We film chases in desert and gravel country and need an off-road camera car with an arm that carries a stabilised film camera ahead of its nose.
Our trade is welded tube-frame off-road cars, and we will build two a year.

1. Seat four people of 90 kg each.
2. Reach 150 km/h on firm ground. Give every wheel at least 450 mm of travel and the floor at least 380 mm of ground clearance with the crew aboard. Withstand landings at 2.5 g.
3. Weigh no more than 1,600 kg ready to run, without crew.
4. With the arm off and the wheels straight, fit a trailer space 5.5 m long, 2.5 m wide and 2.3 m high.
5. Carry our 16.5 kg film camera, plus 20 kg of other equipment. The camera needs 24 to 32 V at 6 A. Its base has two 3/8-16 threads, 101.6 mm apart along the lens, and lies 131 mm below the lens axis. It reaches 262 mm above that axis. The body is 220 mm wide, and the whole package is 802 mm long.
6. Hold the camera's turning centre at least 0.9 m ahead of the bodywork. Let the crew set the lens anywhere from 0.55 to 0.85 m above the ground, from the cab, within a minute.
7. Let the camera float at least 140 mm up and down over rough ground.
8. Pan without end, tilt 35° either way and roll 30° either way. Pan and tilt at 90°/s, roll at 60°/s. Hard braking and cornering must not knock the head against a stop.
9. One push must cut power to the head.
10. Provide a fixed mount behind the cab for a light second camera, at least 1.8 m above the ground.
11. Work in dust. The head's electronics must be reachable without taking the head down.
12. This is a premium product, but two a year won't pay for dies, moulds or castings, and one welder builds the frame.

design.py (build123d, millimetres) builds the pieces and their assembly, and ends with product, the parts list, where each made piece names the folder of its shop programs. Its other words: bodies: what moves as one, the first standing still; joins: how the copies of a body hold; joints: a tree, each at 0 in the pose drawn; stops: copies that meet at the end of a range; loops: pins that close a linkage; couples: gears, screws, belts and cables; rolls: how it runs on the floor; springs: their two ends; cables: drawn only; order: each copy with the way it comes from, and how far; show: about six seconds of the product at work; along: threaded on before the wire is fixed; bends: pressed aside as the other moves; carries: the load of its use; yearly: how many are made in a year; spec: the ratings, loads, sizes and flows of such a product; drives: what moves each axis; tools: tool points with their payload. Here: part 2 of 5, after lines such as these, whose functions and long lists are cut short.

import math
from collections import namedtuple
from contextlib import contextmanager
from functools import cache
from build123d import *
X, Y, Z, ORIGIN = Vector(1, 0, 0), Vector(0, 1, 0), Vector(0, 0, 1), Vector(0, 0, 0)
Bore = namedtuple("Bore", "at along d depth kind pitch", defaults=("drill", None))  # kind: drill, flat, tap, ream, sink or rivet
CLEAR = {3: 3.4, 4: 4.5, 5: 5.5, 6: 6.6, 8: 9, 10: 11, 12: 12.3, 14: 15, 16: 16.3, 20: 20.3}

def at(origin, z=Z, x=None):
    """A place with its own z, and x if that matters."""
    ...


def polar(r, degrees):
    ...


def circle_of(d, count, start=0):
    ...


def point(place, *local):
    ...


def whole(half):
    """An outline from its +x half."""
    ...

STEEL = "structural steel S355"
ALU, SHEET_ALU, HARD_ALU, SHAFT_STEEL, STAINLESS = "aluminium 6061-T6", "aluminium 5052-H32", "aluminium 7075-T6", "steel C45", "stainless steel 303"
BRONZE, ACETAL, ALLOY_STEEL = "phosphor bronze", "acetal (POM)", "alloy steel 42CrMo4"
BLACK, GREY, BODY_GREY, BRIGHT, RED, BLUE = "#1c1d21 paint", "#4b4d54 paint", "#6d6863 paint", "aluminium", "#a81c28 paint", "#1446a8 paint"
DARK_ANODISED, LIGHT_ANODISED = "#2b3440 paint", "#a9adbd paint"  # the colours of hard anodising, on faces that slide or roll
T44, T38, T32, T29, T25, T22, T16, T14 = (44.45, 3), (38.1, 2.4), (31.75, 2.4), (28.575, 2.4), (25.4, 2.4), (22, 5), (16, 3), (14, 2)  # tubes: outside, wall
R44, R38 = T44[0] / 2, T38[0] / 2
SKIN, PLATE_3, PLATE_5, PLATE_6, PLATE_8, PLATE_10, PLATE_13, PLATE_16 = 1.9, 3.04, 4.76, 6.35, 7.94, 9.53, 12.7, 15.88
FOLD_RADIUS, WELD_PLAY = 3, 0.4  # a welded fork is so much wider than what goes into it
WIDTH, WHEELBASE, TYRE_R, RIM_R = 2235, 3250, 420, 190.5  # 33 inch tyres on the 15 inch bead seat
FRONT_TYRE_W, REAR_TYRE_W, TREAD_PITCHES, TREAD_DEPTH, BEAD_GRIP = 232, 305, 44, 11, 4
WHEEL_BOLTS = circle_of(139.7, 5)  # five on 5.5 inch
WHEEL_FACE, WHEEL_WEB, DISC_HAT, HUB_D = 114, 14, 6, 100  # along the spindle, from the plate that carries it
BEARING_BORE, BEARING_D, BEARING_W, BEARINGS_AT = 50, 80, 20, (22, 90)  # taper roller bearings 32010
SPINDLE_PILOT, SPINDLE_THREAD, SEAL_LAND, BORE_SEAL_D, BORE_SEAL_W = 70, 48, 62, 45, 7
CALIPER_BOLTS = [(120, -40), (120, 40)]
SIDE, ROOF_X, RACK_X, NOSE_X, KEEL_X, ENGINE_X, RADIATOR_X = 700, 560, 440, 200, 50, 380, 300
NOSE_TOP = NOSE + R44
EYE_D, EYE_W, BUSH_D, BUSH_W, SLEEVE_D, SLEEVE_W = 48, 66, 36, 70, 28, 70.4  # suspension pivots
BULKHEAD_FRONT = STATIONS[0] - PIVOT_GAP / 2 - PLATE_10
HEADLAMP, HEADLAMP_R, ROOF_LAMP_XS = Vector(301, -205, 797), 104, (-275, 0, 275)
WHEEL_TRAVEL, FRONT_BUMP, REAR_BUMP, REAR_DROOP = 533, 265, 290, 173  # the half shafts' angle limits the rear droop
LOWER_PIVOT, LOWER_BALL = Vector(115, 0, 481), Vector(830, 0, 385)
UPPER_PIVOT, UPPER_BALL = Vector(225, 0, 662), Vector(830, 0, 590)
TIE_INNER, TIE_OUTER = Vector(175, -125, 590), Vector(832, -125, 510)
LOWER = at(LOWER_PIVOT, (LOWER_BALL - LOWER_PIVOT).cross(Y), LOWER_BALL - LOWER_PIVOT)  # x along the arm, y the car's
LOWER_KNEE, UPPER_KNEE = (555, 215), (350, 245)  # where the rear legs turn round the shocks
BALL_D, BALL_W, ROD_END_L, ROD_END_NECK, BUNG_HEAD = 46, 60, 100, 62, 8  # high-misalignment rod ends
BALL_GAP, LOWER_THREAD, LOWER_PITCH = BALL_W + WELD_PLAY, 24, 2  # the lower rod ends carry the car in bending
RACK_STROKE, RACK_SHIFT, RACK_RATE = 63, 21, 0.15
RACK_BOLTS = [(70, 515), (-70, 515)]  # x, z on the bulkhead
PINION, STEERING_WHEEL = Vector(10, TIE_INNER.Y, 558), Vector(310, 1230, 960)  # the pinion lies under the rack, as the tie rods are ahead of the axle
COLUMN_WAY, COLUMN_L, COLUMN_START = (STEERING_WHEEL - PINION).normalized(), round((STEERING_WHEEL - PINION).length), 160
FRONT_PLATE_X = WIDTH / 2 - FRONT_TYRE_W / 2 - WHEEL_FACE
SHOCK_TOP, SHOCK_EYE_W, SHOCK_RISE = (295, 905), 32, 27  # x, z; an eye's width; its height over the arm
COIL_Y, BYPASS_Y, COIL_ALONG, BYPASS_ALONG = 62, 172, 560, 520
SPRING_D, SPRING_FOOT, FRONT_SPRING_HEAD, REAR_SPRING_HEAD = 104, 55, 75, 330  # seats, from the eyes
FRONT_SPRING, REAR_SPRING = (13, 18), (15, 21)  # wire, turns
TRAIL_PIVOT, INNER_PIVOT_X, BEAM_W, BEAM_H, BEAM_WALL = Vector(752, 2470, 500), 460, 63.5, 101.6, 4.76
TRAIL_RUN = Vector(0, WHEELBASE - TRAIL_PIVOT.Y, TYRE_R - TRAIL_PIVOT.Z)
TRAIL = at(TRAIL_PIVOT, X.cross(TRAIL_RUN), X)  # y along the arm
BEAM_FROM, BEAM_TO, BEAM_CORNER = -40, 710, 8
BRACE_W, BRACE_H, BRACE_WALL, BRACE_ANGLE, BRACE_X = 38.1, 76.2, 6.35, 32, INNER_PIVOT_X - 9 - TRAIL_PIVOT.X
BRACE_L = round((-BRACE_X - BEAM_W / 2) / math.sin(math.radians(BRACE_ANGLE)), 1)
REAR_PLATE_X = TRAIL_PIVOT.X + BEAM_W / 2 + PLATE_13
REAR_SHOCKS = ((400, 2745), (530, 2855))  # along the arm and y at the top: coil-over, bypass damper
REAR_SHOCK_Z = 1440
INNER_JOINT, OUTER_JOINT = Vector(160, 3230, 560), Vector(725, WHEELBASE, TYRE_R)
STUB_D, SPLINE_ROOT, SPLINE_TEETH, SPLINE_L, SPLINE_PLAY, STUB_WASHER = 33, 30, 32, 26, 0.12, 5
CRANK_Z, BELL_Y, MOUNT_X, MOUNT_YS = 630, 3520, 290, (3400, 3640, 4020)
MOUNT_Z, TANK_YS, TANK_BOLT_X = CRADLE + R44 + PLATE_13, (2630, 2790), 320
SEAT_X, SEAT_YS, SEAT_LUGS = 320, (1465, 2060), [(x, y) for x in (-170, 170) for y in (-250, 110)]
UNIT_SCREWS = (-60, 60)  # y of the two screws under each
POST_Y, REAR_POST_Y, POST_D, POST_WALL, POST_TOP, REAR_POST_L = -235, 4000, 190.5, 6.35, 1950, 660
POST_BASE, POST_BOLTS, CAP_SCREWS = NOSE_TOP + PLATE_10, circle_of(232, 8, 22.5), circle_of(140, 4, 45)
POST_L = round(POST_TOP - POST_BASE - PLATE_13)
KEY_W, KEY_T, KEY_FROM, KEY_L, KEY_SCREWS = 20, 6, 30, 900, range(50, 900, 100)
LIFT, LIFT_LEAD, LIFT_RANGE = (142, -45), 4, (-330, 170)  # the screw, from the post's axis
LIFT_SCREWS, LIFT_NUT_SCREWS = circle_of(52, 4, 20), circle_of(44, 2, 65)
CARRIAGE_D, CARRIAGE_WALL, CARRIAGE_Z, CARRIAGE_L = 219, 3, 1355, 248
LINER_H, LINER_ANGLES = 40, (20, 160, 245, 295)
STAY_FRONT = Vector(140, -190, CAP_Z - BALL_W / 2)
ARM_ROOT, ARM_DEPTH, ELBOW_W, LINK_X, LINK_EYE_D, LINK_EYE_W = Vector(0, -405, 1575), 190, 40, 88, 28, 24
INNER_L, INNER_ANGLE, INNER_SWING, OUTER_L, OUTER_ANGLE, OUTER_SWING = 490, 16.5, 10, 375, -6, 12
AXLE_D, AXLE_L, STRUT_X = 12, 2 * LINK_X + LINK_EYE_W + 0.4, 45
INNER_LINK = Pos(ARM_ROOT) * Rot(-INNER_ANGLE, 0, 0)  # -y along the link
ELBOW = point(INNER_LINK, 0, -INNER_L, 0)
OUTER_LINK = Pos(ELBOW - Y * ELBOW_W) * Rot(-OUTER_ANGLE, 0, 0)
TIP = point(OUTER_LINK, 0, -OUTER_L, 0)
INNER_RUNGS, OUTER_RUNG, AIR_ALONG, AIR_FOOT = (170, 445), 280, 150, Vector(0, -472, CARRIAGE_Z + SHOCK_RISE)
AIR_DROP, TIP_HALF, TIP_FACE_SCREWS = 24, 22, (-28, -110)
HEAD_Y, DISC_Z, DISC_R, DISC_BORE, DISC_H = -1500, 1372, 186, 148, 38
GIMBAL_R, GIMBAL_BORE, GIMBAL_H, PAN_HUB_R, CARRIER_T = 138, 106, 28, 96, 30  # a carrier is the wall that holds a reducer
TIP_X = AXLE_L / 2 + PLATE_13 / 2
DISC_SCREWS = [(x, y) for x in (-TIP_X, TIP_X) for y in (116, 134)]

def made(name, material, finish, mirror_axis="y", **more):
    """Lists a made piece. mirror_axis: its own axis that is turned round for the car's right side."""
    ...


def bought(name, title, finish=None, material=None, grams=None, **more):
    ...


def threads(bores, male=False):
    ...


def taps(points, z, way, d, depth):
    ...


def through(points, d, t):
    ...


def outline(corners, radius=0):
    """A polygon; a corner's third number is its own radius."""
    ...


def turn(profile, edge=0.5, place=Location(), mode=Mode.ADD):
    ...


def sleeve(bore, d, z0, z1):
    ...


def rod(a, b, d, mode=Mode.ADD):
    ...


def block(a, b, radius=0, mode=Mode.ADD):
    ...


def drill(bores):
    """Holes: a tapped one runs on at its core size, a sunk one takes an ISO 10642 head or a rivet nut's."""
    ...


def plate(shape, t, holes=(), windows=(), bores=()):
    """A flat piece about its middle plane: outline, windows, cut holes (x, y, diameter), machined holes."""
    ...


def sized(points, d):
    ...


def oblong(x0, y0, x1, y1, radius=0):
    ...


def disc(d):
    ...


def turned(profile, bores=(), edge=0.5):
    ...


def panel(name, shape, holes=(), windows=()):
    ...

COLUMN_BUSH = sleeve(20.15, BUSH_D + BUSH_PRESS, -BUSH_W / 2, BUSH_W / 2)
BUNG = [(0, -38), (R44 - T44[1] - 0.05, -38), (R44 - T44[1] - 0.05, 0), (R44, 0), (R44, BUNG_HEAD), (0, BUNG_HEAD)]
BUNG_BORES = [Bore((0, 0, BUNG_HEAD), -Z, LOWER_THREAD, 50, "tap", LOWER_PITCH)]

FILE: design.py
@made("Column bush", BRONZE, "bronze")
def make_column_bush():
    return turned(COLUMN_BUSH)


@made("Threaded bung", STEEL, BLACK)
def make_threaded_bung():
    return turned(BUNG, BUNG_BORES)


def wishbone_plate(t):
    shape = outline([(70, -48), (635, -13), (LOWER_KNEE[0] + 8, LOWER_KNEE[1] + 6, 135), (70, 340)], 8)
    return plate(shape, t, windows=[outline([(115, 5), (370, 20), (370, 215), (115, 275)], 35)])


@made("Wishbone skin", STEEL, BLACK, "z")
def make_wishbone_skin():
    return wishbone_plate(PLATE_3)


@made("Wishbone deck", STEEL, BLACK, "z")
def make_wishbone_deck():  # the shocks stand on it
    return wishbone_plate(PLATE_6)


@made("Shock foot", STEEL, BLACK, "z")
def make_shock_foot():
    return plate(outline(whole([(28, -SHOCK_RISE), (15, 17, 14)])), PLATE_6, [(0, 0, CLEAR[12])])


@made("Upright cheek", STEEL, BLACK, "z")
def make_upright_cheek():
    back, low, high = FRONT_PLATE_X - PLATE_13, LOWER_BALL, UPPER_BALL
    corners = [(back, low.Z - 25), (back, high.Z + 10), (high.X - 20, high.Z + 24, 17), (high.X - 20, high.Z - 14, 17), (835, 552, 10), (835, 425, 10), (low.X - 20, low.Z + 14, 17), (low.X - 20, low.Z - 22, 17)]
    return plate(outline(corners), PLATE_8, [(p.X, p.Z, CLEAR[16]) for p in (low, high)])


@made("Steering arm", STEEL, BLACK, "z")
def make_steering_arm():
    root, (x, y, _) = -BALL_GAP / 2 - PLATE_8, TIE_OUTER
    return plate(outline([(FRONT_PLATE_X - PLATE_13, root), (835, root), (x - 18, y + 8, 14), (x - 14, y - 18, 12), (x + 18, y - 18, 14), (FRONT_PLATE_X - PLATE_13, -60)]), PLATE_8, [(x, y, CLEAR[16])])


@made("Upright face", STEEL, BLACK, "z")
def make_upright_face():
    shape = outline([(-58, -58), (140, -58), (140, 58), (42, 85), (42, 182), (-42, 182), (-58, 135)], 12)
    return plate(shape, PLATE_13, [(0, 0, SPINDLE_PILOT + 0.2), *sized(CALIPER_BOLTS, 13)])


@made("Hub carrier", STEEL, BLACK, "z")
def make_hub_carrier():
    shape = outline([(-270, -42), (-60, -80), (140, -58), (140, 58), (-60, 80), (-270, 42)], 15)
    return plate(shape, PLATE_13, [(0, 0, SPINDLE_PILOT + 0.2), *sized(CALIPER_BOLTS, 13)])


BEAM_BORES = [Bore((BEAM_W / 2, 0, 0), -X, EYE_D, BEAM_W + 2, "flat")]
BRACE_EYE_WAY = Vector(*polar(1, BRACE_ANGLE))
BRACE_BORES = [Bore(BRACE_EYE_WAY * 45, -BRACE_EYE_WAY, EYE_D, 75, "flat")]


def box_tube(w, h, wall, y0, y1):
    with BuildPart(mode=Mode.PRIVATE) as bar:
        with BuildSketch(Plane.XZ.offset(-y1)):
            RectangleRounded(w, h, BEAM_CORNER)
            RectangleRounded(w - 2 * wall, h - 2 * wall, BEAM_CORNER - wall, mode=Mode.SUBTRACT)
        extrude(amount=y1 - y0)
    return bar.part


@made("Trailing beam", STEEL, BLACK, "x")
def make_trailing_beam():
    with BuildPart() as beam:
        add(box_tube(BEAM_W, BEAM_H, BEAM_WALL, BEAM_FROM, BEAM_TO))
        drill(BEAM_BORES)
    return beam.part


@made("Trailing brace", STEEL, BLACK, "z")
def make_trailing_brace():
    with BuildPart() as brace:
        add(box_tube(BRACE_W, BRACE_H, BRACE_WALL, -BRACE_W, BRACE_L + BRACE_W))
        split(bisect_by=Plane(ORIGIN, z_dir=Z.cross(BRACE_EYE_WAY)), keep=Keep.TOP)
        split(bisect_by=Plane(Y * BRACE_L, z_dir=BRACE_EYE_WAY), keep=Keep.BOTTOM)
        drill(BRACE_BORES)
    return brace.part


@made("Carrier gusset", STEEL, BLACK, "z")
def make_carrier_gusset():
    inside, tail = BEAM_CORNER - BEAM_W / 2, BEAM_TO + 125
    return plate(outline([(inside, BEAM_TO - 110, 10), (BEAM_W / 2, BEAM_TO - 110), (BEAM_W / 2, tail), (10, tail, 10), (inside, BEAM_TO + 5, 30)]), PLATE_13)


ROD_END, LOWER_ROD_END = (f"high-misalignment rod end {thread}, heat-treated, bore 16, 35 degrees" for thread in ("M20 x 1.5", "M24 x 2"))


def rod_end_eye(shank):
    with BuildPart() as eye:
        Cylinder(31, 18)
        chamfer(eye.edges().filter_by(GeomType.CIRCLE), 2)
        rod((-ROD_END_L, 0, 0), (-26, 0, 0), shank)
        Sphere(BALL_D / 2 + 0.04, mode=Mode.SUBTRACT)
    return eye.part


@bought("Rod end", ROD_END, "zinc steel", "alloy steel", 380, threads=threads([Bore((-ROD_END_L, 0, 0), X, 20, 58, pitch=1.5)], True))
def make_rod_end():
    return rod_end_eye(20)


@bought("Rod end ball", ROD_END, "chrome", "bearing steel", 330)
def make_rod_end_ball():
    with BuildPart() as ball:
        Sphere(BALL_D / 2)
        Cylinder(10.5, BALL_W)
        Hole(8.05)
    return ball.part


@bought("Rod end nut", "ISO4035 M20x1.5")
def make_rod_end_nut():
    return hex_nut(20, FLATS[20], 10)


@bought("Lower rod end", LOWER_ROD_END, "zinc steel", "alloy steel", 460, threads=threads([Bore((-ROD_END_L, 0, 0), X, LOWER_THREAD, 58, pitch=LOWER_PITCH)], True))
def make_lower_rod_end():
    return rod_end_eye(LOWER_THREAD)


@bought("Lower rod end ball", LOWER_ROD_END, "chrome", "bearing steel", 330)
def make_lower_rod_end_ball():
    return make_rod_end_ball()


@bought("Lower rod end nut", "thin hexagon nut M24 x 2", "zinc steel", "steel", 60, threads=threads([Bore(ORIGIN, Z, LOWER_THREAD, 12, pitch=LOWER_PITCH)]))
def make_lower_rod_end_nut():
    return hex_nut(LOWER_THREAD, 36, 12)


def swing(run, rise):
    """Degrees through which an arm turns to lift its end by rise."""
    return math.degrees(math.asin((run.Z + rise) / run.length) - math.asin(run.Z / run.length))


Strut = namedtuple("Strut", "head foot length shortest longest")


def strut(head, foot, pivot, axis, angles):
    """A damper from a fixed head to a foot that swings about the pivot."""
    lengths = [(pivot + (foot - pivot).rotate(Axis(ORIGIN, axis), a) - head).length for a in angles]
    return Strut(head, foot, (foot - head).length, min(lengths), max(lengths))


FRONT_SWING = [swing(LOWER_BALL - LOWER_PIVOT, rise) for rise in (FRONT_BUMP - WHEEL_TRAVEL, FRONT_BUMP)]
REAR_SWING = [swing(TRAIL_RUN, rise) for rise in (-REAR_DROOP, REAR_BUMP)]
FRONT_COIL, FRONT_BYPASS = (strut(Vector(SHOCK_TOP[0], y, SHOCK_TOP[1]), point(LOWER, along, y, R44 + PLATE_6 + SHOCK_RISE), LOWER_PIVOT, -Y, FRONT_SWING) for y, along in ((COIL_Y, COIL_ALONG), (BYPASS_Y, BYPASS_ALONG)))
REAR_COIL, REAR_BYPASS = (strut(Vector(TRAIL_PIVOT.X, y, REAR_SHOCK_Z), point(TRAIL, 0, along, BEAM_H / 2 + SHOCK_RISE), TRAIL_PIVOT, X, REAR_SWING) for along, y in REAR_SHOCKS)
AIR_STRUT = strut(AIR_FOOT, point(INNER_LINK, 0, -AIR_ALONG, -AIR_DROP), ARM_ROOT, X, (-INNER_SWING, INNER_SWING))
PULL_STRUT = strut(OUTER_LINK.position, TIP - Z * ARM_DEPTH, OUTER_LINK.position - Z * ARM_DEPTH, X, (-OUTER_SWING, OUTER_SWING))
DROOP_SPACER = 39  # on the rear bypass damper's rod; it leaves 316 of the 356 stroke
GLAND, PISTON, COIL_PISTON, RETAINER_Z = 10, 10, 36, 36  # lengths inside a damper; a coil-over's bore and retainer seat


def damper_body(unit, d, bare, rod_d=22, eye_w=SHOCK_EYE_W, seat=None, bypass=False, spacer=0):
    """Cylinder along z from its eye; bare is what shows of the rod when it is shut."""
    end = unit.shortest - bare
    with BuildPart() as body:
        turn([(0, 12), (11, 12), (11, 24), (d / 2, 34), (d / 2, end, 3), (0, end)], 0)
        rod(-Y * eye_w / 2, Y * eye_w / 2, 30)
        if seat:  # preload nut
            turn(sleeve(d - 2, SPRING_D, seat - 12, seat), 1)
        if bypass:
            for angle, start, stop in ((55, 0.2, 0.65), (125, 0.4, 0.9)):
                low, high = round(start * end), round(stop * end)
                turn([(0, low), (8, low), (8, high - 24), (10.5, high - 24), (10.5, high), (0, high)], 0, Rot(0, 0, angle) * Pos(d / 2 + 5.5, 0))
        rod(Z * (end - GLAND - PISTON - spacer - unit.longest + unit.shortest), Z * (end - GLAND), COIL_PISTON if seat else d - 12, Mode.SUBTRACT)
        rod(Z * (end - GLAND), Z * end, rod_d + 0.1, Mode.SUBTRACT)
        rod(-Y * eye_w, Y * eye_w, 12.06, Mode.SUBTRACT)
    return body.part


def damper_rod(unit, d, bare, rod_d=22, eye_w=SHOCK_EYE_W, seat=False, spacer=0):
    piston = unit.longest - unit.shortest + bare + GLAND + spacer
    with BuildPart() as shaft:
        rod(Z * 10, Z * piston, rod_d)
        if spacer:  # it meets the gland at full droop
            rod(Z * (piston - spacer), Z * piston, rod_d + 12)
        rod(Z * piston, Z * (piston + PISTON), (COIL_PISTON if seat else d - 12) - 0.2)
        rod(-Y * eye_w / 2, Y * eye_w / 2, 30)
        if seat:
            rod(Z * 24, Z * RETAINER_Z, 40)
        rod(-Y * eye_w, Y * eye_w, 12.06, Mode.SUBTRACT)
    return shaft.part


@bought("Front coilover body", "coil-over damper 2.5 x 12 inch", BLUE, "steel", 3600)
def make_front_coilover_body():
    return damper_body(FRONT_COIL, 66, 62, seat=FRONT_SPRING_HEAD)


@bought("Front coilover rod", "coil-over damper 2.5 x 12 inch", "chrome", "steel", 1700)
def make_front_coilover_rod():
    return damper_rod(FRONT_COIL, 66, 62, seat=True)


@bought("Front bypass body", "bypass damper 2.5 x 12 inch with hydraulic bump stop", "#5f7f93 paint", "steel", 4200)
def make_front_bypass_body():
    return damper_body(FRONT_BYPASS, 64, 38, bypass=True)


@bought("Front bypass rod", "bypass damper 2.5 x 12 inch with hydraulic bump stop", "chrome", "steel", 1200)
def make_front_bypass_rod():
    return damper_rod(FRONT_BYPASS, 64, 38)


@bought("Rear coilover body", "coil-over damper 2.5 x 11 inch, long body", "zinc steel", "steel", 5200)
def make_rear_coilover_body():
    return damper_body(REAR_COIL, 66, 80, seat=REAR_SPRING_HEAD)


@bought("Rear coilover rod", "coil-over damper 2.5 x 11 inch, long body", "chrome", "steel", 1700)
def make_rear_coilover_rod():
    return damper_rod(REAR_COIL, 66, 80, seat=True)


@bought("Rear bypass body", "bypass damper 3 x 14 inch with hydraulic bump stop and 39 mm droop spacer", "zinc steel", "steel", 6500)
def make_rear_bypass_body():
    return damper_body(REAR_BYPASS, 72, 120, bypass=True, spacer=DROOP_SPACER)


@bought("Rear bypass rod", "bypass damper 3 x 14 inch with hydraulic bump stop and 39 mm droop spacer", "chrome", "steel", 1700)
def make_rear_bypass_rod():
    return damper_rod(REAR_BYPASS, 72, 120, spacer=DROOP_SPACER)


def retainer():
    with BuildPart() as seat:
        turn([(11, RETAINER_Z), (22, RETAINER_Z), (SPRING_D / 2, SPRING_FOOT - 5), (SPRING_D / 2, SPRING_FOOT), (11, SPRING_FOOT)], 0)
        block((-SPRING_D, -11.1, 0), (0, 11.1, SPRING_D), mode=Mode.SUBTRACT)
    return seat.part


@bought("Front coilover retainer", "coil-over damper 2.5 x 12 inch", BLUE, "aluminium", 200)
def make_front_coilover_retainer():
    return retainer()


@bought("Rear coilover retainer", "coil-over damper 2.5 x 11 inch, long body", BLACK, "aluminium", 200)
def make_rear_coilover_retainer():
    return retainer()


FRONT_SPRING_L, REAR_SPRING_L = FRONT_COIL.length - FRONT_SPRING_HEAD - SPRING_FOOT, REAR_COIL.length - REAR_SPRING_HEAD - SPRING_FOOT


def coil(wire, turns, length):
    """A coil spring as fitted, with ground ends."""
    with BuildPart() as spring:
        with BuildLine():
            path = Helix(length / turns, length, (SPRING_D - wire) / 2)
        with BuildSketch(Plane(path @ 0, z_dir=path % 0)):
            Circle(wire / 2)
        sweep(is_frenet=True)
        split(bisect_by=Plane.XY, keep=Keep.TOP)
        split(bisect_by=Plane.XY.offset(length), keep=Keep.BOTTOM)
    return spring.part


@bought("Front spring", "coil-over spring, peened and pre-set chrome-silicon wire 13, outside 104, free length 665, 23 N/mm", BLUE, "spring steel", 5400)
def make_front_spring():
    return coil(*FRONT_SPRING, FRONT_SPRING_L)


@bought("Rear spring", "coil-over spring, peened and pre-set chrome-silicon wire 15, outside 104, free length 765, 37 N/mm", RED, "spring steel", 8100)
def make_rear_spring():
    return coil(*REAR_SPRING, REAR_SPRING_L)


# ======== Hubs, brakes and wheels, along z from the plate that carries the spindle
NUT_Z, HUB_FACE, CAP_FACE = BEARINGS_AT[1] + BEARING_W, WHEEL_FACE - DISC_HAT, WHEEL_FACE + WHEEL_WEB
SPINDLE = [(17, BORE_SEAL_W - PLATE_13), (BORE_SEAL_D / 2, BORE_SEAL_W - PLATE_13), (BORE_SEAL_D / 2, -PLATE_13),
           (SPINDLE_PILOT / 2, -PLATE_13), (SPINDLE_PILOT / 2, 0), (41, 0), (41, 6), (SEAL_LAND / 2, 6), (SEAL_LAND / 2, BEARINGS_AT[0]), (BEARING_BORE / 2, BEARINGS_AT[0]),
           (BEARING_BORE / 2, NUT_Z - 3), (22.8, NUT_Z - 3), (22.8, NUT_Z + 1), (SPINDLE_THREAD / 2, NUT_Z + 1, 0), (SPINDLE_THREAD / 2, 125), (17, 125)]
SPINDLE_SCREW = Bore((0, 0, NUT_Z + 1), Z, SPINDLE_THREAD, 14, pitch=1.5)
CUP_SEAT = (BEARING_D - 0.08) / 2  # the cups are pressed into the warmed hub
HUB = [(CUP_SEAT, 10), (HUB_D / 2, 10), (HUB_D / 2, HUB_FACE - 20), (85, HUB_FACE - 20), (85, HUB_FACE), (HUB_D / 2, HUB_FACE), (HUB_D / 2, CAP_FACE - 1), (CUP_SEAT, CAP_FACE - 1),
       (CUP_SEAT, BEARINGS_AT[1]), (36, BEARINGS_AT[1]), (36, BEARINGS_AT[0] + BEARING_W), (CUP_SEAT, BEARINGS_AT[0] + BEARING_W)]
HUB_BORES = taps(WHEEL_BOLTS, HUB_FACE, -1, 14, 24)
DRIVE_FLANGE = [(SPLINE_ROOT / 2 - 0.1, 0), (86, 0), (86, PLATE_13), (28, PLATE_13, 3), (28, SPLINE_L), (SPLINE_ROOT / 2 - 0.1, SPLINE_L)]
DRIVE_FLANGE_BORES = [Bore((x, y, 0), Z, CLEAR[14], PLATE_13 + 1) for x, y in WHEEL_BOLTS]


def serration(play=0):
    return [polar(((SPLINE_ROOT if k % 2 else STUB_D) + play) / 2, 180 * k / SPLINE_TEETH) for k in range(2 * SPLINE_TEETH)]


@made("Spindle", "case-hardening steel 16MnCr5", "steel", threads=threads([SPINDLE_SCREW], True))
def make_spindle():
    return turned(SPINDLE)


@made("Hub", HARD_ALU, BLACK)
def make_hub():
    return turned(HUB, HUB_BORES)


@made("Hub cap", ALU, BRIGHT, "z")
def make_hub_cap():
    return plate(disc(172), PLATE_13, sized(WHEEL_BOLTS, CLEAR[14]))


@made("Drive flange", ALLOY_STEEL, "blackened steel")
def make_drive_flange():  # hardened and tempered: 4200 N m press its teeth with 400 MPa
    with BuildPart() as flange:
        turn(DRIVE_FLANGE)
        extrude(outline(serration(SPLINE_PLAY)), amount=SPLINE_L, mode=Mode.SUBTRACT)
        drill(DRIVE_FLANGE_BORES)
    return flange.part


@bought("Stub washer", "hardened washer 21 x 50 x 5", "zinc steel", "steel", 63)
def make_stub_washer():
    return turned(sleeve(21, 50, 0, STUB_WASHER), edge=0)


@bought("Hub gasket", "flat gasket 82 x 100 x 1.25, NBR", "black rubber", "rubber NBR", 4)
def make_hub_gasket():  # the cap or flange squeezes it to 1
    return turned(sleeve(BEARING_D + 2, HUB_D, 0, 1.25), edge=0)


def bore_seal(r):
    return turned([(r, 0), (BORE_SEAL_D / 2, 0), (BORE_SEAL_D / 2, BORE_SEAL_W), (20, BORE_SEAL_W), (20, 2), (r, 2)], edge=0)


@bought("Stub seal", "shaft seal 33 x 45 x 7, NBR", "black rubber", "rubber NBR", 12)
def make_stub_seal():
    return bore_seal(STUB_D / 2)


@bought("Spindle cover", "sealing end cover 45 x 7, NBR", "black rubber", "rubber NBR", 15)
def make_spindle_cover():
    return bore_seal(0)


@bought("Bearing cone", "taper roller bearing 32010, 50 x 80 x 20", "steel", "bearing steel", 240)
def make_bearing_cone():
    return turned([(BEARING_BORE / 2, 0), (37, 0), (33, BEARING_W), (BEARING_BORE / 2, BEARING_W)], edge=0.6)


@bought("Bearing cup", "taper roller bearing 32010, 50 x 80 x 20", "steel", "bearing steel", 130)
def make_bearing_cup():
    return turned([(36.25, 4), (BEARING_D / 2, 4), (BEARING_D / 2, BEARING_W), (33.05, BEARING_W)], edge=0.6)


@bought("Hub seal", "shaft seal 62 x 80 x 8, NBR", "black rubber", "rubber NBR", 30)
def make_hub_seal():
    return turned([(SEAL_LAND / 2, 0), (BEARING_D / 2, 0), (BEARING_D / 2, 8), (37, 8), (37, 3), (SEAL_LAND / 2, 3)], edge=0)


@bought("Spindle nut", "self-locking slotted nut M48 x 1.5", "steel", "steel", 150, threads=threads([Bore(ORIGIN, Z, SPINDLE_THREAD, 12, pitch=1.5)]))
def make_spindle_nut():
    with BuildPart() as nut:
        turn(sleeve(SPINDLE_THREAD, 66, 0, 12))
        with PolarLocations(33, 4):
            Box(6, 7, 30, mode=Mode.SUBTRACT)
    return nut.part


@bought("Brake disc", "brake disc 290 x 12, hat type", "dark grey steel", "cast iron", 5300)
def make_brake_disc():
    hat = [(50.1, HUB_FACE), (87, HUB_FACE), (87, 40), (145, 40), (145, 52), (93, 52), (93, WHEEL_FACE), (50.1, WHEEL_FACE)]
    return turned(hat, [Bore((x, y, WHEEL_FACE), -Z, CLEAR[14], DISC_HAT + 1, "flat") for x, y in WHEEL_BOLTS])


CALIPER_BORES = taps(CALIPER_BOLTS, 0, 1, 12, 20)


@bought("Caliper", "four-piston hydraulic brake caliper with pads", BLACK, "aluminium", 2100, threads=threads(CALIPER_BORES))
def make_caliper():
    with BuildPart() as caliper:
        extrude(outline([(98, -58), (148, -58), (163, -20), (163, 20), (148, 58), (98, 58)], 8), amount=78)
        rod(Z * 39.5, Z * 52.5, 294, Mode.SUBTRACT)
        drill(CALIPER_BORES)
    return caliper.part


def rim(tyre_w, face):
    """About the tyre's middle plane; face is where it bears on the hub."""
    half, barrel = tyre_w / 2 - 24, RIM_R - 9
    with BuildPart() as wheel:
        turn([(50.1, face), (105, face), (barrel, face + 16), (barrel, -half - 10), (208, -half - 10), (208, -half), (RIM_R, -half), (RIM_R, half), (212, half), (212, half + 12),
              (170, half + 12), (170, half), (barrel, half - 6), (barrel, face + 30), (105, face + WHEEL_WEB), (50.1, face + WHEEL_WEB)], 0)
        with PolarLocations(142, 10):
            Hole(24)
        with Locations(*WHEEL_BOLTS):
            Hole(CLEAR[14] / 2)
        with BuildSketch(Plane.XY.offset(half + 12)):  # heads of the bead lock's bolts
            with PolarLocations(192, 20):
                RegularPolygon(7, 6)
        extrude(amount=5)
    return wheel.part


def tyre(w):
    half, bead, under = w / 2, w / 2 - 24, TYRE_R - TREAD_DEPTH
    pitch, lane = 2 * math.pi * under / TREAD_PITCHES, w / 5.6
    crown = math.sqrt(TYRE_R ** 2 - (0.45 * pitch) ** 2)
    side = [(RIM_R - BEAD_GRIP, bead), (213, bead), (262, half, 90), (TYRE_R - 85, half, 150), (under - 14, half - 11), (under, half - 28)]
    zigzag = [(-0.46, -0.42), (0.05, -0.5), (0.12, -0.12), (0.46, -0.05), (0.46, 0.42), (-0.05, 0.5), (-0.12, 0.12), (-0.46, 0.05)]
    shoulder = [(under - 40, 1.6 * lane), (crown, 1.6 * lane), (TYRE_R - 3, half - 20), (TYRE_R - 17, half - 6), (under - 40, half - 2)]
    with BuildPart() as row:
        for k in (-1, 0, 1):
            lug = outline([(k * lane + u * lane * 0.93, v * 0.9 * pitch) for u, v in zigzag])
            extrude(Rot(0, 0, k % 2 * 180 / TREAD_PITCHES) * (Plane((crown, 0, 0), Z, X) * lug), amount=-2 * TREAD_DEPTH)
        for s in (-1, 1):
            extrude(Plane.XZ * outline([(r, s * z) for r, z in shoulder]), amount=0.36 * pitch, both=True)
    with BuildPart() as rubber:
        turn([*side, *((p[0], -p[1], *p[2:]) for p in reversed(side))], 0, Rot(0, 0, 1.7))
    return rubber.part + [lug.rotate(Axis.Z, 360 * k / TREAD_PITCHES) for k in range(TREAD_PITCHES) for lug in row.solids()]


REAR_DISH = REAR_PLATE_X + WHEEL_FACE - (WIDTH - REAR_TYRE_W) / 2


@bought("Front rim", "bead lock wheel 15 x 7, five on 139.7", "aluminium", "aluminium", 10500)
def make_front_rim():
    return rim(FRONT_TYRE_W, 0)


@bought("Rear rim", "bead lock wheel 15 x 10, five on 139.7", "aluminium", "aluminium", 12500)
def make_rear_rim():
    return rim(REAR_TYRE_W, REAR_DISH)


@bought("Front tyre", "all-terrain tyre 33 x 9.5 R15", "#242426 rubber", "rubber", 21000)
def make_front_tyre():
    return tyre(FRONT_TYRE_W)


@bought("Rear tyre", "all-terrain tyre 33 x 12.5 R15", "#242426 rubber", "rubber", 25500)
def make_rear_tyre():
    return tyre(REAR_TYRE_W)


# ======== Engine, transaxle and half shafts
POWER_UNIT = "power unit: V8 petrol motor 6.2 l, 373 kW, 620 N m, with ancillaries, clutch and five-speed transaxle, final drive 4.86"
HALF_SHAFT = "half shaft with two universal joints and slip spline, 4500 N m"
SHAFT_RUN = OUTER_JOINT - INNER_JOINT
STUB_SHOULDER = REAR_PLATE_X + CAP_FACE - OUTER_JOINT.X
STUB_SCREW = Bore(Z * (STUB_SHOULDER + SPLINE_L - 1), Z, 20, 34)
FLANGE_FACE, FLANGE_SCREWS = 55, circle_of(98, 6, 30)
FLANGE_BORES = taps(FLANGE_SCREWS, FLANGE_FACE, 1, 10, 18)


def mount_feet(ys):
    """Rubber-bushed arms to the pads on the engine rails, about the crank's axis at the bell housing."""
    z = MOUNT_Z - CRANK_Z
    for y in ys:
        block((-MOUNT_X - 25, y - BELL_Y - 30, z), (MOUNT_X + 25, y - BELL_Y + 30, z + 20))
        drill([Bore((x, y - BELL_Y, z + 20), -Z, 13, 21, "flat") for x in (-MOUNT_X, MOUNT_X)])


@bought("Engine", POWER_UNIT, "grey steel", "aluminium", 225000)
def make_engine():
    with BuildPart() as engine:
        block((-150, 20, -110), (150, 580, 190), 20)  # crankcase
        block((-120, 60, -170), (120, 540, -90), 20)  # sump
        rod(ORIGIN, Y * 35, 380)
        for s in (-1, 1):
            bank = Rot(0, 45 * s, 0)
            with Locations(bank * Pos(0, 310, 230)):
                Box(150, 500, 240)
            with Locations(bank * Pos(0, 310, 365)):  # rocker cover
                Box(110, 470, 50)
            for y in (190, 280, 370, 440):
                rod((s * 230, y, 190), (s * 310, y, 205), 42)
            rod((s * 310, 160, 205), (s * 310, 470, 205), 64)
            rod((s * 305, 450, 205), (s * 200, 650, 270), 56)
            rod((s * 200, 620, 270), (s * 200, 880, 270), 130)  # silencer
        block((-105, 70, 180), (105, 540, 390), 40)  # inlet manifold
        rod((0, 530, 335), (0, 620, 335), 95)
        rod((0, 610, 335), (0, 790, 335), 160)  # air filter
        for x, z, d in ((0, 0, 170), (0, 160, 120), (-125, 75, 90)):
            rod((x, 570, z), (x, 615, z), d)
        mount_feet(MOUNT_YS[1:])
    return engine.part


@bought("Transaxle", POWER_UNIT, "aluminium", "aluminium", 88000)
def make_transaxle():
    axle = INNER_JOINT - Vector(INNER_JOINT.X, BELL_Y, CRANK_Z)
    with BuildPart() as case:
        turn([(0, 0), (190, 0), (190, 12), (158, 12), (150, 110), (92, 200), (0, 200)], 0, at(ORIGIN, -Y))
        block((-84, -600, -150), (84, -150, 90), 35)
        rod(axle - X * 88, axle + X * 88, 210)
        mount_feet(MOUNT_YS[:1])
        for s in (-1, 1):
            rod(axle + X * s * 40, axle + X * s * 101, 45.1, Mode.SUBTRACT)
    return case.part


def yoke():
    """A universal joint's fork about the cross: pins along x, hub toward +z."""
    with BuildPart(mode=Mode.PRIVATE) as fork:
        extrude(Plane.YZ * outline([(-16, -16, 15), (16, -16, 15), (16, 55), (-16, 55)]), amount=42, both=True)
        block((-28, -20, -20), (28, 20, 43), mode=Mode.SUBTRACT)
        rod(-X * 43, X * 43, 18.1, Mode.SUBTRACT)
    return fork.part


@bought("Transaxle output", POWER_UNIT, "blackened steel", "alloy steel", 1700, threads=threads(FLANGE_BORES))
def make_transaxle_output():
    return turned([(0, FLANGE_FACE), (60, FLANGE_FACE), (60, FLANGE_FACE + 15), (22.5, FLANGE_FACE + 15), (22.5, INNER_JOINT.X - 40.1), (0, INNER_JOINT.X - 40.1)], FLANGE_BORES)


@bought("Shaft flange", HALF_SHAFT, "blackened steel", "alloy steel", 1200)
def make_shaft_flange():
    with BuildPart() as flange:
        add(yoke())
        rod(Z * (FLANGE_FACE - 10), Z * FLANGE_FACE, 120)
        drill([Bore((x, y, FLANGE_FACE), -Z, 10.5, 11, "flat") for x, y in FLANGE_SCREWS])
    return flange.part


@bought("Shaft cross", HALF_SHAFT, "steel", "alloy steel", 400)
def make_shaft_cross():
    with BuildPart() as cross:
        Box(30, 30, 26)
        for way in (X, Y):
            rod(way * -27.9, way * 27.9, 22)
            rod(way * -41, way * 41, 18)
    return cross.part


@bought("Shaft sleeve", HALF_SHAFT, BLACK, "alloy steel", 3000)
def make_shaft_sleeve():
    with BuildPart() as shaft:
        add(yoke())
        rod(Z * 50, Z * 330, 46)
        extrude(Plane.XY.offset(70) * outline(circle_of(33.2, 6)), amount=260, mode=Mode.SUBTRACT)
    return shaft.part


@bought("Shaft slip", HALF_SHAFT, BLACK, "alloy steel", 3100)
def make_shaft_slip():
    with BuildPart() as shaft:
        add(yoke())
        rod(Z * 50, Z * 220, 36)
        extrude(Plane.XY.offset(220) * outline(circle_of(33, 6)), amount=250)
    return shaft.part


@bought("Stub axle", HALF_SHAFT, "blackened steel", "alloy steel", 1700, threads=threads([STUB_SCREW], True))
def make_stub_axle():
    with BuildPart() as stub:
        add(yoke())
        rod(Z * 50, Z * STUB_SHOULDER, STUB_D)
        extrude(Plane.XY.offset(STUB_SHOULDER) * outline(serration(-0.02)), amount=SPLINE_L - 1)
        rod(Z * STUB_SHOULDER, STUB_SCREW.at + Z * STUB_SCREW.depth, STUB_SCREW.d)
    return stub.part


@bought("Radiator", "aluminium radiator 560 x 360 with 12 V 120 W fan, filled", "aluminium", "aluminium", 16000)
def make_radiator():
    with BuildPart() as radiator:
        add(panel("Radiator", oblong(-RADIATOR_X - 20, 70, RADIATOR_X + 20, 390)))
        block((-280, 50, 1.5), (280, 410, 70), 8)
        turn(sleeve(300, 330, 65, 115), 0, Pos(0, 230))
        rod((0, 230, 65), (0, 230, 130), 110)
    return radiator.part


@bought("Fuel cell", "fuel cell 65 l with 12 V pump, filled", BLACK, "steel", 66000)
def make_fuel_cell():
    span = (TANK_YS[1] - TANK_YS[0]) / 2
    with BuildPart() as cell:
        block((-295, -135, 0), (295, 155, 380), 15)
        rod((180, 60, 370), (180, 60, 420), 80)
        for y in (-span, span):
            block((-TANK_BOLT_X - 18, y - 25, 0), (TANK_BOLT_X + 18, y + 25, 6))
            drill([Bore((x, y, 6), -Z, CLEAR[8], 7, "flat") for x in (-TANK_BOLT_X, TANK_BOLT_X)])
    return cell.part


# ======== Steering
STEERING_RACK = "power steering rack and pinion, 126 stroke"
RACK_CENTRE = Vector(0, TIE_INNER.Y, TIE_INNER.Z)
RACK_BORES = [Bore(Vector(x, BULKHEAD_FRONT, z) - RACK_CENTRE, -Y, 10, 17, "tap") for x, z in RACK_BOLTS]
COLUMN_PINS = (COLUMN_START + 16, COLUMN_L - 16)
COLUMN_BORES = [Bore((10, 0, z), -X, 6, 22, "ream") for z in COLUMN_PINS]


@bought("Rack housing", STEERING_RACK, BLACK, "aluminium", 3200, threads=threads(RACK_BORES))
def make_rack_housing():
    pinion = PINION - RACK_CENTRE
    with BuildPart() as housing:
        rod(-X * 66, X * 66, 50)
        block((-62, 8, -68), (62, BULKHEAD_FRONT - RACK_CENTRE.Y, 10))
        block((-84, 8, -88), (84, BULKHEAD_FRONT - RACK_CENTRE.Y, -50))  # foot
        rod(pinion - COLUMN_WAY * 26, pinion + COLUMN_WAY * 110, 48)
        rod(-X * 67, X * 67, 28.1, Mode.SUBTRACT)
        rod(pinion - COLUMN_WAY * 20, pinion + COLUMN_WAY * 111, 32.1, Mode.SUBTRACT)
        drill(RACK_BORES)
    return housing.part


@bought("Steering rack", STEERING_RACK, "blackened steel", "alloy steel", 2400)
def make_steering_rack():
    inner = 66 + RACK_STROKE  # the clevises stop on the housing
    with BuildPart() as bar:
        extrude(outline([(inner, -17), (TIE_INNER.X + 17, -17, 16), (TIE_INNER.X + 17, 17, 16), (inner, 17)]), amount=BALL_GAP / 2 + PLATE_8, both=True)
        block((inner + 12, -20, -BALL_GAP / 2), (200, 20, BALL_GAP / 2), mode=Mode.SUBTRACT)
        with Locations((TIE_INNER.X, 0)):
            Hole(CLEAR[16] / 2)
        mirror(about=Plane.YZ)
        rod(-X * inner, X * inner, 28)
    return bar.part


@bought("Rack pinion", STEERING_RACK, "steel", "alloy steel", 900)
def make_rack_pinion():
    return turned([(0, -19.9), (16, -19.9), (16, COLUMN_START + 32), (10.03, COLUMN_START + 32), (10.03, COLUMN_START), (0, COLUMN_START)], [Bore((16, 0, COLUMN_PINS[0]), -X, 6, 33, "flat")])


@made("Steering column", SHAFT_STEEL, "zinc steel")
def make_steering_column():
    return turned(sleeve(0, 20, COLUMN_START, COLUMN_L), COLUMN_BORES, 0)


@bought("Steering wheel", "steering wheel 340 with hub for a 20 shaft", "black rubber", "aluminium", 1400)
def make_steering_wheel():
    with BuildPart() as wheel:
        turn([(0, 0), (10.03, 0), (10.03, -32), (16, -32), (16, -4), (40, 6), (40, 24), (0, 24)])
        with Locations((0, 0, 16)):
            Torus(155, 15)
            with PolarLocations(92, 3, 30):
                Box(120, 30, 5)
        drill([Bore((16, 0, -16), -X, 6, 33, "flat")])
    return wheel.part


# ======== Cab
@bought("Seat", "high-back suspension seat with five-point harness", "black fabric", "steel frame, foam and cloth", 15000)
def make_seat():
    side = [(-225, 25, 10), (150, 25, 20), (420, 520, 60), (470, 850, 35), (385, 865, 35), (320, 560, 80), (110, 150, 50), (-225, 175, 45)]
    bolster = [(-215, 35, 10), (145, 35, 20), (410, 530, 30), (420, 640, 30), (300, 640, 50), (80, 250, 80), (-215, 215, 45)]
    with BuildPart() as seat:
        extrude(Plane.YZ * outline(side), amount=190, both=True)
        for s in (-1, 1):
            extrude(Plane.YZ.offset(s * 185) * outline(bolster), amount=s * 65)
            block((s * 200 - 70, 300, 660), (s * 200 + 70, 520, 900), mode=Mode.SUBTRACT)  # beside the head rest
            block((s * 60 - 25, 300, 590), (s * 60 + 25, 520, 625), mode=Mode.SUBTRACT)  # belt slot
            block((s * 170 - 18, -270, 0), (s * 170 + 18, 130, 5))
            block((s * 170 - 18, -215, 0), (s * 170 + 18, 70, 30))
            block((s * 170 - 22, 85, 5), (s * 170 + 22, 135, 420), mode=Mode.SUBTRACT)  # lap belt well, over the rear bolt
        drill([Bore((x, y, 5), -Z, CLEAR[8], 6, "flat") for x, y in SEAT_LUGS])
    return seat.part


UNIT_BORES, DASH_BORES = taps([(0, y) for y in UNIT_SCREWS], 0, 1, 8, 14), taps([(-50, 0), (50, 0)], 0, 1, 5, 9)


def battery(w, length, h):
    with BuildPart() as case:
        block((-w / 2, -length / 2, 0), (w / 2, length / 2, h), 5)
        for y in (-90, 90):
            rod((0, y, h - 1), (0, y, h + 16), 16)
        drill(UNIT_BORES)
    return case.part


@bought("Car battery", "AGM battery 12 V 70 Ah in its mounting case, with 300 A fuse", "black plastic", "lead", 22000, threads=threads(UNIT_BORES))
def make_car_battery():
    return battery(175, 260, 190)


@bought("Camera battery", "lithium battery 28 V 60 Ah in a steel case, with protection, thermistor and 40 A fuse", "dark grey plastic", "lithium cells", 17000, threads=threads(UNIT_BORES))
def make_camera_battery():
    return battery(240, 260, 190)


@bought("Pedal box", "pedal box with twin brake cylinders, parking valve, clutch cylinder and throttle sender", "aluminium", "aluminium", 5200, threads=threads(UNIT_BORES))
def make_pedal_box():
    with BuildPart() as pedals:
        block((-140, -100, 0), (140, 90, 24))
        for x in (-100, 0, 100):
            extrude(Plane.YZ.offset(x - 8) * outline([(30, 20), (60, 20), (0, 230), (-16, 225)]), amount=16)
            extrude(Plane.YZ.offset(x - 30) * outline([(8, 180), (18, 183), (-4, 262), (-14, 259)]), amount=60)
            rod((x, -95, 38), (x, 10, 38), 34)
        drill(UNIT_BORES)
    return pedals.part


@bought("Gear lever", "sequential cable shifter", "aluminium", "aluminium", 1500, threads=threads(UNIT_BORES))
def make_gear_lever():
    with BuildPart() as lever:
        block((-30, -80, 0), (30, 80, 130), 8)
        rod(Z * 120, (0, 60, 420), 16)
        rod((0, 56, 400), (0, 76, 500), 34)
        drill(UNIT_BORES)
    return lever.part


def dash_case(w, h, deep):
    with BuildPart() as case:
        extrude(oblong(-w / 2, -h / 2, w / 2, h / 2, 8), amount=deep)
        extrude(Plane.XY.offset(deep) * oblong(10 - w / 2, 10 - h / 2, w / 2 - 10, h / 2 - 10), amount=-2, mode=Mode.SUBTRACT)
        drill(DASH_BORES)
    return case.part


@bought("Gauge cluster", "dash display and fused switch unit 12 V for ignition, starter, pump, fan and lamps", "black plastic", "ABS", 900, threads=threads(DASH_BORES))
def make_gauge_cluster():
    return dash_case(200, 84, 30)


@bought("Monitor", "video monitor 9 inch, 10 to 34 V, 20 W", "black plastic", "ABS", 1100, threads=threads(DASH_BORES))
def make_monitor():
    return dash_case(220, 120, 35)


@bought("Head console", "joystick console 28 V with CAN, lift switch, 40 A motor contactor and 30 A head fuse", "dark grey paint", "aluminium", 2200, threads=threads(DASH_BORES))
def make_head_console():
    with BuildPart() as console:
        add(dash_case(230, 84, 60))
        turn([(0, 50), (16, 50), (6, 75), (6, 100), (13, 105), (13, 130, 8), (0, 130)], 0, Pos(-60, 0))
        for x in (10, 45, 80):
            rod((x, 0, 50), (x, 0, 74), 18)
    return console.part


def panel_switch(head):
    """A 22 mm operator with its contact block; the panel's face is z = 0."""
    return turned([(0, -45), (10, -45), (10, -16), (11, -16), (11, 0), (15, 0), (15, 10), *head], edge=0)


SWITCH_THREAD = Bore(Z * -16, Z, 22, 16, pitch=1)


@bought("Stop button", "compact latching mushroom stop switch, 22 mm hole, two opening contacts 30 V 3 A", "red plastic", "PA6", 70, threads=threads([SWITCH_THREAD], True))
def make_stop_button():
    return panel_switch([(10, 10), (10, 20), (20, 20), (20, 32, 8), (0, 32)])


@bought("Master switch", "battery master switch 12 V 300 A, 22 mm", "red plastic", "PA6", 180, threads=threads([SWITCH_THREAD], True))
def make_master_switch():
    return panel_switch([(13, 10), (11, 34, 3), (0, 34)])


@bought("Switch nut", "panel nut M22 x 1", "black plastic", "PA6", 4, threads=threads([Bore(ORIGIN, Z, 22, 7, pitch=1)]))
def make_switch_nut():
    return hex_nut(22, 27, 7)


# ======== Lamps, the headlamp shining along z
LAMP, LAMP_FACE = "off-road headlamp 8 inch, 12 V 55 W", 45  # the face lies ahead of the stud
LAMP_HANG = NOSE_TOP - HEADLAMP.Z
HEADLAMP_BORES, ROOF_LAMP_BORES = [Bore(X * LAMP_HANG, -X, 10, 18, "tap")], taps([(0, 0)], 0, 1, 10, 16)

@bought("Headlamp shell", LAMP, BLACK, "steel", 900, threads=threads(HEADLAMP_BORES))
def make_headlamp_shell():
    with BuildPart() as shell:
        turn([(0, -60), (HEADLAMP_R - 6, -45, 60), (HEADLAMP_R - 4, 25), (0, 25)], 0)
        block((85, -20, -14), (LAMP_HANG, 20, 14))
        turn([(0, -32), (30, -32), (90, 15), (90, 25), (0, 25)], 0, mode=Mode.SUBTRACT)
        drill(HEADLAMP_BORES)
    return shell.part


@bought("Headlamp rim", LAMP, RED, "ABS", 120)
def make_headlamp_rim():
    return turned([(88, 25), (HEADLAMP_R, 25), (HEADLAMP_R, LAMP_FACE, 8), (84, LAMP_FACE), (84, 38), (88, 38)])


@bought("Headlamp reflector", LAMP, "chrome", "aluminium", 200)
def make_headlamp_reflector():
    return turned([(0, -32), (28, -32), (88, 17), (88, 34), (80, 34), (60, -2, 60), (14, -26), (14, 16, 10), (0, 16)], edge=0)


@bought("Headlamp glass", LAMP, "clear", "glass", 260)
def make_headlamp_glass():
    return turned(sleeve(0, 173, 34, 38), edge=0)


@bought("Roof lamp", "chrome flood lamp 6 inch, 12 V 55 W, on a folding foot", "chrome", "steel", 950, threads=threads(ROOF_LAMP_BORES))
def make_roof_lamp():
    with BuildPart() as lamp:
        turn([(0, 2), (74, 2), (74, 0), (82, 0, 3), (82, 12, 3), (79, 12), (74, 66, 52), (0, 70)], 0, Pos(0, -45, 38) * Rot(-18, 0, 0))
        rod(ORIGIN, Z * 45, 30)
        drill(ROOF_LAMP_BORES)
    return lamp.part


# ======== Posts, lift and carriage
POST_BORES = [Bore((0, POST_D / 2, KEY_FROM + z), -Y, 5, 9, "tap") for z in KEY_SCREWS]
KEY_BORES = [Bore((0, KEY_T / 2, z), -Y, 5, KEY_T + 1, "sink") for z in KEY_SCREWS]
POST_PLUG_BORES = taps(CAP_SCREWS, PLATE_13 / 2, -1, 8, 16)
LINER_WAYS = [Vector(*polar(1, a)) for a in LINER_ANGLES]
LINER_ZS = (LINER_H / 2, CARRIAGE_L - LINER_H / 2)
LINER_SEAT = CARRIAGE_D / 2 - CARRIAGE_WALL
LINER_D = 2 * LINER_SEAT - WELD_PLAY
CARRIAGE_SLEEVE = [*sleeve(2 * LINER_SEAT, CARRIAGE_D, 0, CARRIAGE_L), (LINER_SEAT, CARRIAGE_L - LINER_H), (LINER_SEAT - 1.5, CARRIAGE_L - LINER_H), (LINER_SEAT - 1.5, LINER_H), (LINER_SEAT, LINER_H)]
LINER, KEYWAY = sleeve(POST_D + 1, LINER_D, -LINER_H / 2, LINER_H / 2), (KEY_W + 0.3, POST_D / 2 + KEY_T + 1)
LINER_BORES = [Bore(way * LINER_D / 2, -way, 4, 12, "tap") for way in LINER_WAYS]
CARRIAGE_BORES = [Bore(way * CARRIAGE_D / 2 + Z * z, -way, CLEAR[4], 5) for way in LINER_WAYS for z in LINER_ZS]


@made("Post", ALU, DARK_ANODISED)
def make_post():
    return turned(sleeve(POST_D - 2 * POST_WALL, POST_D, 0, POST_L), POST_BORES, 0)


@made("Rear post", ALU, DARK_ANODISED)
def make_rear_post():
    return turned(sleeve(POST_D - 2 * POST_WALL, POST_D, 0, REAR_POST_L), edge=0)


@made("Post flange", ALU, DARK_ANODISED, "z")
def make_post_flange():
    return plate(disc(264), PLATE_13, [(0, 0, 150), *sized(POST_BOLTS, CLEAR[10])])


@made("Post plug", ALU, DARK_ANODISED, "z")
def make_post_plug():
    return plate(disc(POST_D - 2 * POST_WALL - 0.2), PLATE_13, bores=POST_PLUG_BORES)


POST_CAP_BORES = through([(LIFT[0] + x, LIFT[1] + y) for x, y in LIFT_SCREWS], CLEAR[5], PLATE_13)
CARRIAGE_TOP_BORES = through([(LIFT[0] + x, LIFT[1] + y) for x, y in LIFT_NUT_SCREWS], CLEAR[5], PLATE_10)


@made("Post cap", ALU, DARK_ANODISED, "z")
def make_post_cap():
    r, (x, y) = POST_D / 2, LIFT
    shape = outline([(-r, -r, 94), (x + 40, -r, 40), (x + 40, 70, 30), (40, r, 60), (-r, r, 94)])
    holes = [*sized(CAP_SCREWS, CLEAR[8]), (x, y, 26), (STAY_FRONT.X, STAY_FRONT.Y - POST_Y, CLEAR[16])]
    return plate(shape, PLATE_13, holes, bores=POST_CAP_BORES)


@made("Post key", ALU, BRIGHT)
def make_post_key():
    with BuildPart() as key:
        with BuildSketch():
            Rectangle(KEY_W, KEY_T)
        extrude(amount=KEY_L)
        drill(KEY_BORES)
    return key.part


@made("Carriage sleeve", STEEL, BLACK)
def make_carriage_sleeve():
    return turned(CARRIAGE_SLEEVE, CARRIAGE_BORES, 0.3)


@made("Carriage liner", ACETAL, "black plastic")
def make_carriage_liner():
    with BuildPart() as liner:
        turn(LINER)
        block((-KEYWAY[0] / 2, 0, -LINER_H), (KEYWAY[0] / 2, KEYWAY[1], LINER_H), mode=Mode.SUBTRACT)
        drill(LINER_BORES)
    return liner.part


@made("Carriage top", STEEL, BLACK, "z")
def make_carriage_top():
    x, y = LIFT
    shape = outline([(-120, -182, 15), (120, -182, 15), (x + 32, y - 30, 20), (x + 32, y + 30, 20), (110, 120, 90), (-120, 120, 110)])
    return plate(shape, PLATE_10, [(0, 0, LINER_D + 0.8), (x, y, 30.5)], bores=CARRIAGE_TOP_BORES)


@made("Carriage foot", STEEL, BLACK, "z")
def make_carriage_foot():
    return plate(outline(whole([(35, -275, 12), (120, -182, 15), (120, 120, 110)])), PLATE_10, [(0, 0, LINER_D + 0.8)])


def axle_holes(*pivots):
    return [(p.Y, p.Z - drop, CLEAR[8]) for p in pivots for drop in (0, ARM_DEPTH)]


@made("Carriage cheek", STEEL, BLACK, "z")
def make_carriage_cheek():
    back = POST_Y - math.sqrt((CARRIAGE_D / 2) ** 2 - (AXLE_L / 2) ** 2) - 0.05
    return plate(oblong(ARM_ROOT.Y - 16, CARRIAGE_Z, back, CARRIAGE_Z + CARRIAGE_L), PLATE_8, axle_holes(ARM_ROOT))


LIFT_UNIT = "lead screw lift Tr20 x 4, self-locking, with gear motor 28 V 150 W, 8 N m, 160 rpm, encoder, end switches and hand knob"
LIFT_MOTOR_BORES, LIFT_NUT_BORES = taps(LIFT_SCREWS, 0, 1, 5, 10), taps(LIFT_NUT_SCREWS, 0, -1, 5, 12)


@bought("Lift motor", LIFT_UNIT, GREY, "steel", 1900, threads=threads(LIFT_MOTOR_BORES))
def make_lift_motor():
    return turned([(10.05, 0), (35, 0), (35, 84, 5), (6, 84), (6, 98), (22, 98, 4), (22, 116, 6), (0, 116), (0, 30), (10.05, 30)], LIFT_MOTOR_BORES)


@bought("Lift screw", LIFT_UNIT, "bright steel", "steel", 1600)
def make_lift_screw():
    return turned(sleeve(0, 20, -750, 29.9))


@bought("Lift nut", LIFT_UNIT, "bronze", "bronze", 320, threads=threads(LIFT_NUT_BORES))
def make_lift_nut():
    return turned([(10.1, -12), (28, -12), (28, 0), (15, 0), (15, 28), (10.1, 28)], LIFT_NUT_BORES)


# ======== Sprung arm
LINK_EYE = sleeve(16, LINK_EYE_D - 0.05, 1 - LINK_EYE_W / 2, LINK_EYE_W / 2 - 1)
SPACER_FROM, SPACER_TO = STRUT_X + LINK_EYE_W / 2 + 0.1, LINK_X - LINK_EYE_W / 2 - 0.1
AXLE_SPACER = sleeve(AXLE_D + 0.1, 18, SPACER_FROM, SPACER_TO)
AXLE_BORES = [Bore(Z * s * AXLE_L / 2, Z * -s, 8, 20, "tap") for s in (-1, 1)]
LINK_AXLE = sleeve(0, AXLE_D, -AXLE_L / 2, AXLE_L / 2)
MIDDLE_SPACER = sleeve(AXLE_D + 0.1, 18, LINK_EYE_W / 2 + 0.1 - STRUT_X, STRUT_X - LINK_EYE_W / 2 - 0.1)
# The crew pumps the air strut to 5 to 8 bar and sets the pull struts until the arm floats with its load
AIR_UNIT, PULL_UNIT = "air spring strut 80 mm with oil damping, 6.2 kN at 17 bar", "pulling gas strut 1200 N, adjustable, with oil damping and end stops"


@bought("Air strut body", AIR_UNIT, RED, "aluminium", 950)
def make_air_strut_body():
    return damper_body(AIR_STRUT, 80, 45, 16)


@bought("Air strut rod", AIR_UNIT, "chrome", "steel", 300)
def make_air_strut_rod():
    return damper_rod(AIR_STRUT, 80, 45, 16)


@bought("Pull strut body", PULL_UNIT, RED, "aluminium", 650)
def make_pull_strut_body():
    return damper_body(PULL_STRUT, 54, 215, 12, LINK_EYE_W)


@bought("Pull strut rod", PULL_UNIT, "chrome", "steel", 330)
def make_pull_strut_rod():
    return damper_rod(PULL_STRUT, 54, 215, 12, LINK_EYE_W)


@made("Link eye", STEEL, BLACK)
def make_link_eye():
    return turned(LINK_EYE)


@bought("Link bush", "sintered bronze bush 12 x 16 x 24", "bronze", "sintered bronze", 14)
def make_link_bush():
    return turned(sleeve(AXLE_D + 0.05, 16.03, -LINK_EYE_W / 2, LINK_EYE_W / 2), edge=0.4)


@made("Link axle", ALLOY_STEEL, "blackened steel")
def make_link_axle():  # hardened and tempered: the pull struts bend it with up to 420 MPa
    return turned(LINK_AXLE, AXLE_BORES, 0)


@made("Middle spacer", ALU, BLACK)
def make_middle_spacer():
    return turned(MIDDLE_SPACER)


@made("Axle spacer", ACETAL, "black plastic")
def make_axle_spacer():
    return turned(AXLE_SPACER)


@made("Strut tab", STEEL, BLACK, "z")
def make_strut_tab():
    reach = math.hypot(INNER_RUNGS[0] - AIR_ALONG, AIR_DROP)
    return plate(oblong(-19, -19, reach + 16, 19, 15), PLATE_6, [(0, 0, T22[0] + 0.2), (reach, 0, CLEAR[12])])


@made("Elbow plate", ALU, BRIGHT, "z")
def make_elbow_plate():
    y, z = ELBOW.Y - ELBOW_W / 2, ELBOW.Z
    half = [(34, -ARM_DEPTH - 16, 12), (34, -ARM_DEPTH + 14, 12), (20, -ARM_DEPTH + 36, 20), (20, -36, 20), (34, -14, 12), (34, 16, 12)]
    return plate(outline([(y + a, z + b, r) for a, b, r in whole(half)]), PLATE_13, axle_holes(ELBOW, OUTER_LINK.position))


DISC_TOP = DISC_Z + DISC_H / 2
TIP_BORES = [Bore((HEAD_Y + y, DISC_TOP, 0), Y, 6, 20, "tap") for _, y in DISC_SCREWS[:2]] + [Bore((TIP.Y - TIP_HALF, TIP.Z + z, 0), X, 5, 12, "tap") for z in TIP_FACE_SCREWS]
RECEIVER_SCREWS = [(-50, -25), (50, -25)]
RECEIVER_BORES = taps(RECEIVER_SCREWS, 0, 1, 5, 12)


@made("Tip plate", ALU, BRIGHT, "z")
def make_tip_plate():
    front, back, top = TIP.Y - TIP_HALF, TIP.Y + TIP_HALF, TIP.Z + 20
    corners = [(HEAD_Y + 104, DISC_TOP), (HEAD_Y + 160, DISC_TOP, 10), (back, TIP.Z - ARM_DEPTH - 22, 15), (back, top, 6), (front, top, 6), (front, TIP.Z - 140, 15), (HEAD_Y + 104, DISC_TOP + 65, 15)]
    return plate(outline(corners), PLATE_13, axle_holes(TIP), bores=TIP_BORES)


@made("Tip face", ALU, "#9a9da8 paint", "z")
def make_tip_face():
    half = TIP_X + PLATE_13 / 2 + 3
    return plate(oblong(-half, -128, half, -10, 4), PLATE_6, sized([*whole([(TIP_X, z) for z in TIP_FACE_SCREWS]), *RECEIVER_SCREWS], CLEAR[5]))


@bought("Radio", "video and control radio 28 V 10 W with whip aerial", BLACK, "aluminium", 600, threads=threads(RECEIVER_BORES))
def make_radio():
    with BuildPart() as radio:
        block((-80, -52, 0), (80, 14, 32), 3)
        rod((45, -15, 30), (45, -15, 42), 30)
        drill(RECEIVER_BORES)
    return radio.part


@bought("Aerial", "video and control radio 28 V 10 W with whip aerial", "white plastic", "ASA", 90)
def make_aerial():
    return turned([(0, 0), (15, 0), (15, 25), (9, 50), (8, 340, 6), (0, 340)])


# ======== Damping disc: two rings on crossed pins
PIN_L, PIN_WASHER = 40, 4
OUTER_SEAT, INNER_SEAT = GIMBAL_R - 3, PAN_HUB_R - 4  # radii at which the pins' shoulders seat
STOP_HALF, STOP_SCREWS = 22, [(12, -16), (12, 16)]  # a gimbal stop's nose and screws, from the edge that it overhangs
PITCH_STOP_SCREWS = whole([(DISC_BORE + x, y) for x, y in STOP_SCREWS])
ROLL_STOP_SCREWS = [(y, s * (PAN_HUB_R - x)) for x, y in STOP_SCREWS for s in (-1, 1)]
BUFFER_D, BUFFER_L, BUFFER_STUD, BUFFERS = 25, 25, 10, [polar(126, a) for a in (-30, 30)]  # on the gimbal ring's faces, each side of a pin
BUFFER_BORES = taps(BUFFERS, PLATE_10 / 2, -1, 6, 13)


def gimbal_swing(rise):
    """Degrees until the gimbal ring meets a stop that lies so far off its middle plane."""
    return math.degrees(math.acos(GIMBAL_H / 2 / math.hypot(rise, STOP_HALF)) - math.atan2(STOP_HALF, rise))


def pin_seats(axis, r, seat):
    return [b for s in (-1, 1) for b in (Bore(axis * s * r, axis * -s, 18, r - seat, "flat"), Bore(axis * s * seat, axis * -s, 10, 18, "tap"))]


def pin_bearings(axis, r, seat):
    floor = seat + PIN_L - PIN_WASHER
    return [b for s in (-1, 1) for b in (Bore(axis * s * r, axis * -s, 23, r - floor, "flat"), Bore(axis * s * floor, axis * -s, 16, 26, "ream"))]


DISC_RING = [(DISC_BORE, -DISC_H / 2), (DISC_R, -DISC_H / 2, 14), (DISC_R, DISC_H / 2, 6), (DISC_BORE, DISC_H / 2)]
DISC_BORES = pin_bearings(X, DISC_R, OUTER_SEAT) + [Bore((x, y, -DISC_H / 2), Z, 11, 10, "flat") for x, y in DISC_SCREWS] + through(DISC_SCREWS, CLEAR[6], DISC_H)
DISC_BORES += taps(PITCH_STOP_SCREWS, DISC_H / 2, -1, 8, 13)
GIMBAL_RING = sleeve(2 * GIMBAL_BORE, 2 * GIMBAL_R, -GIMBAL_H / 2, GIMBAL_H / 2)
GIMBAL_BORES = pin_seats(X, GIMBAL_R, OUTER_SEAT) + pin_bearings(Y, GIMBAL_R, INNER_SEAT)
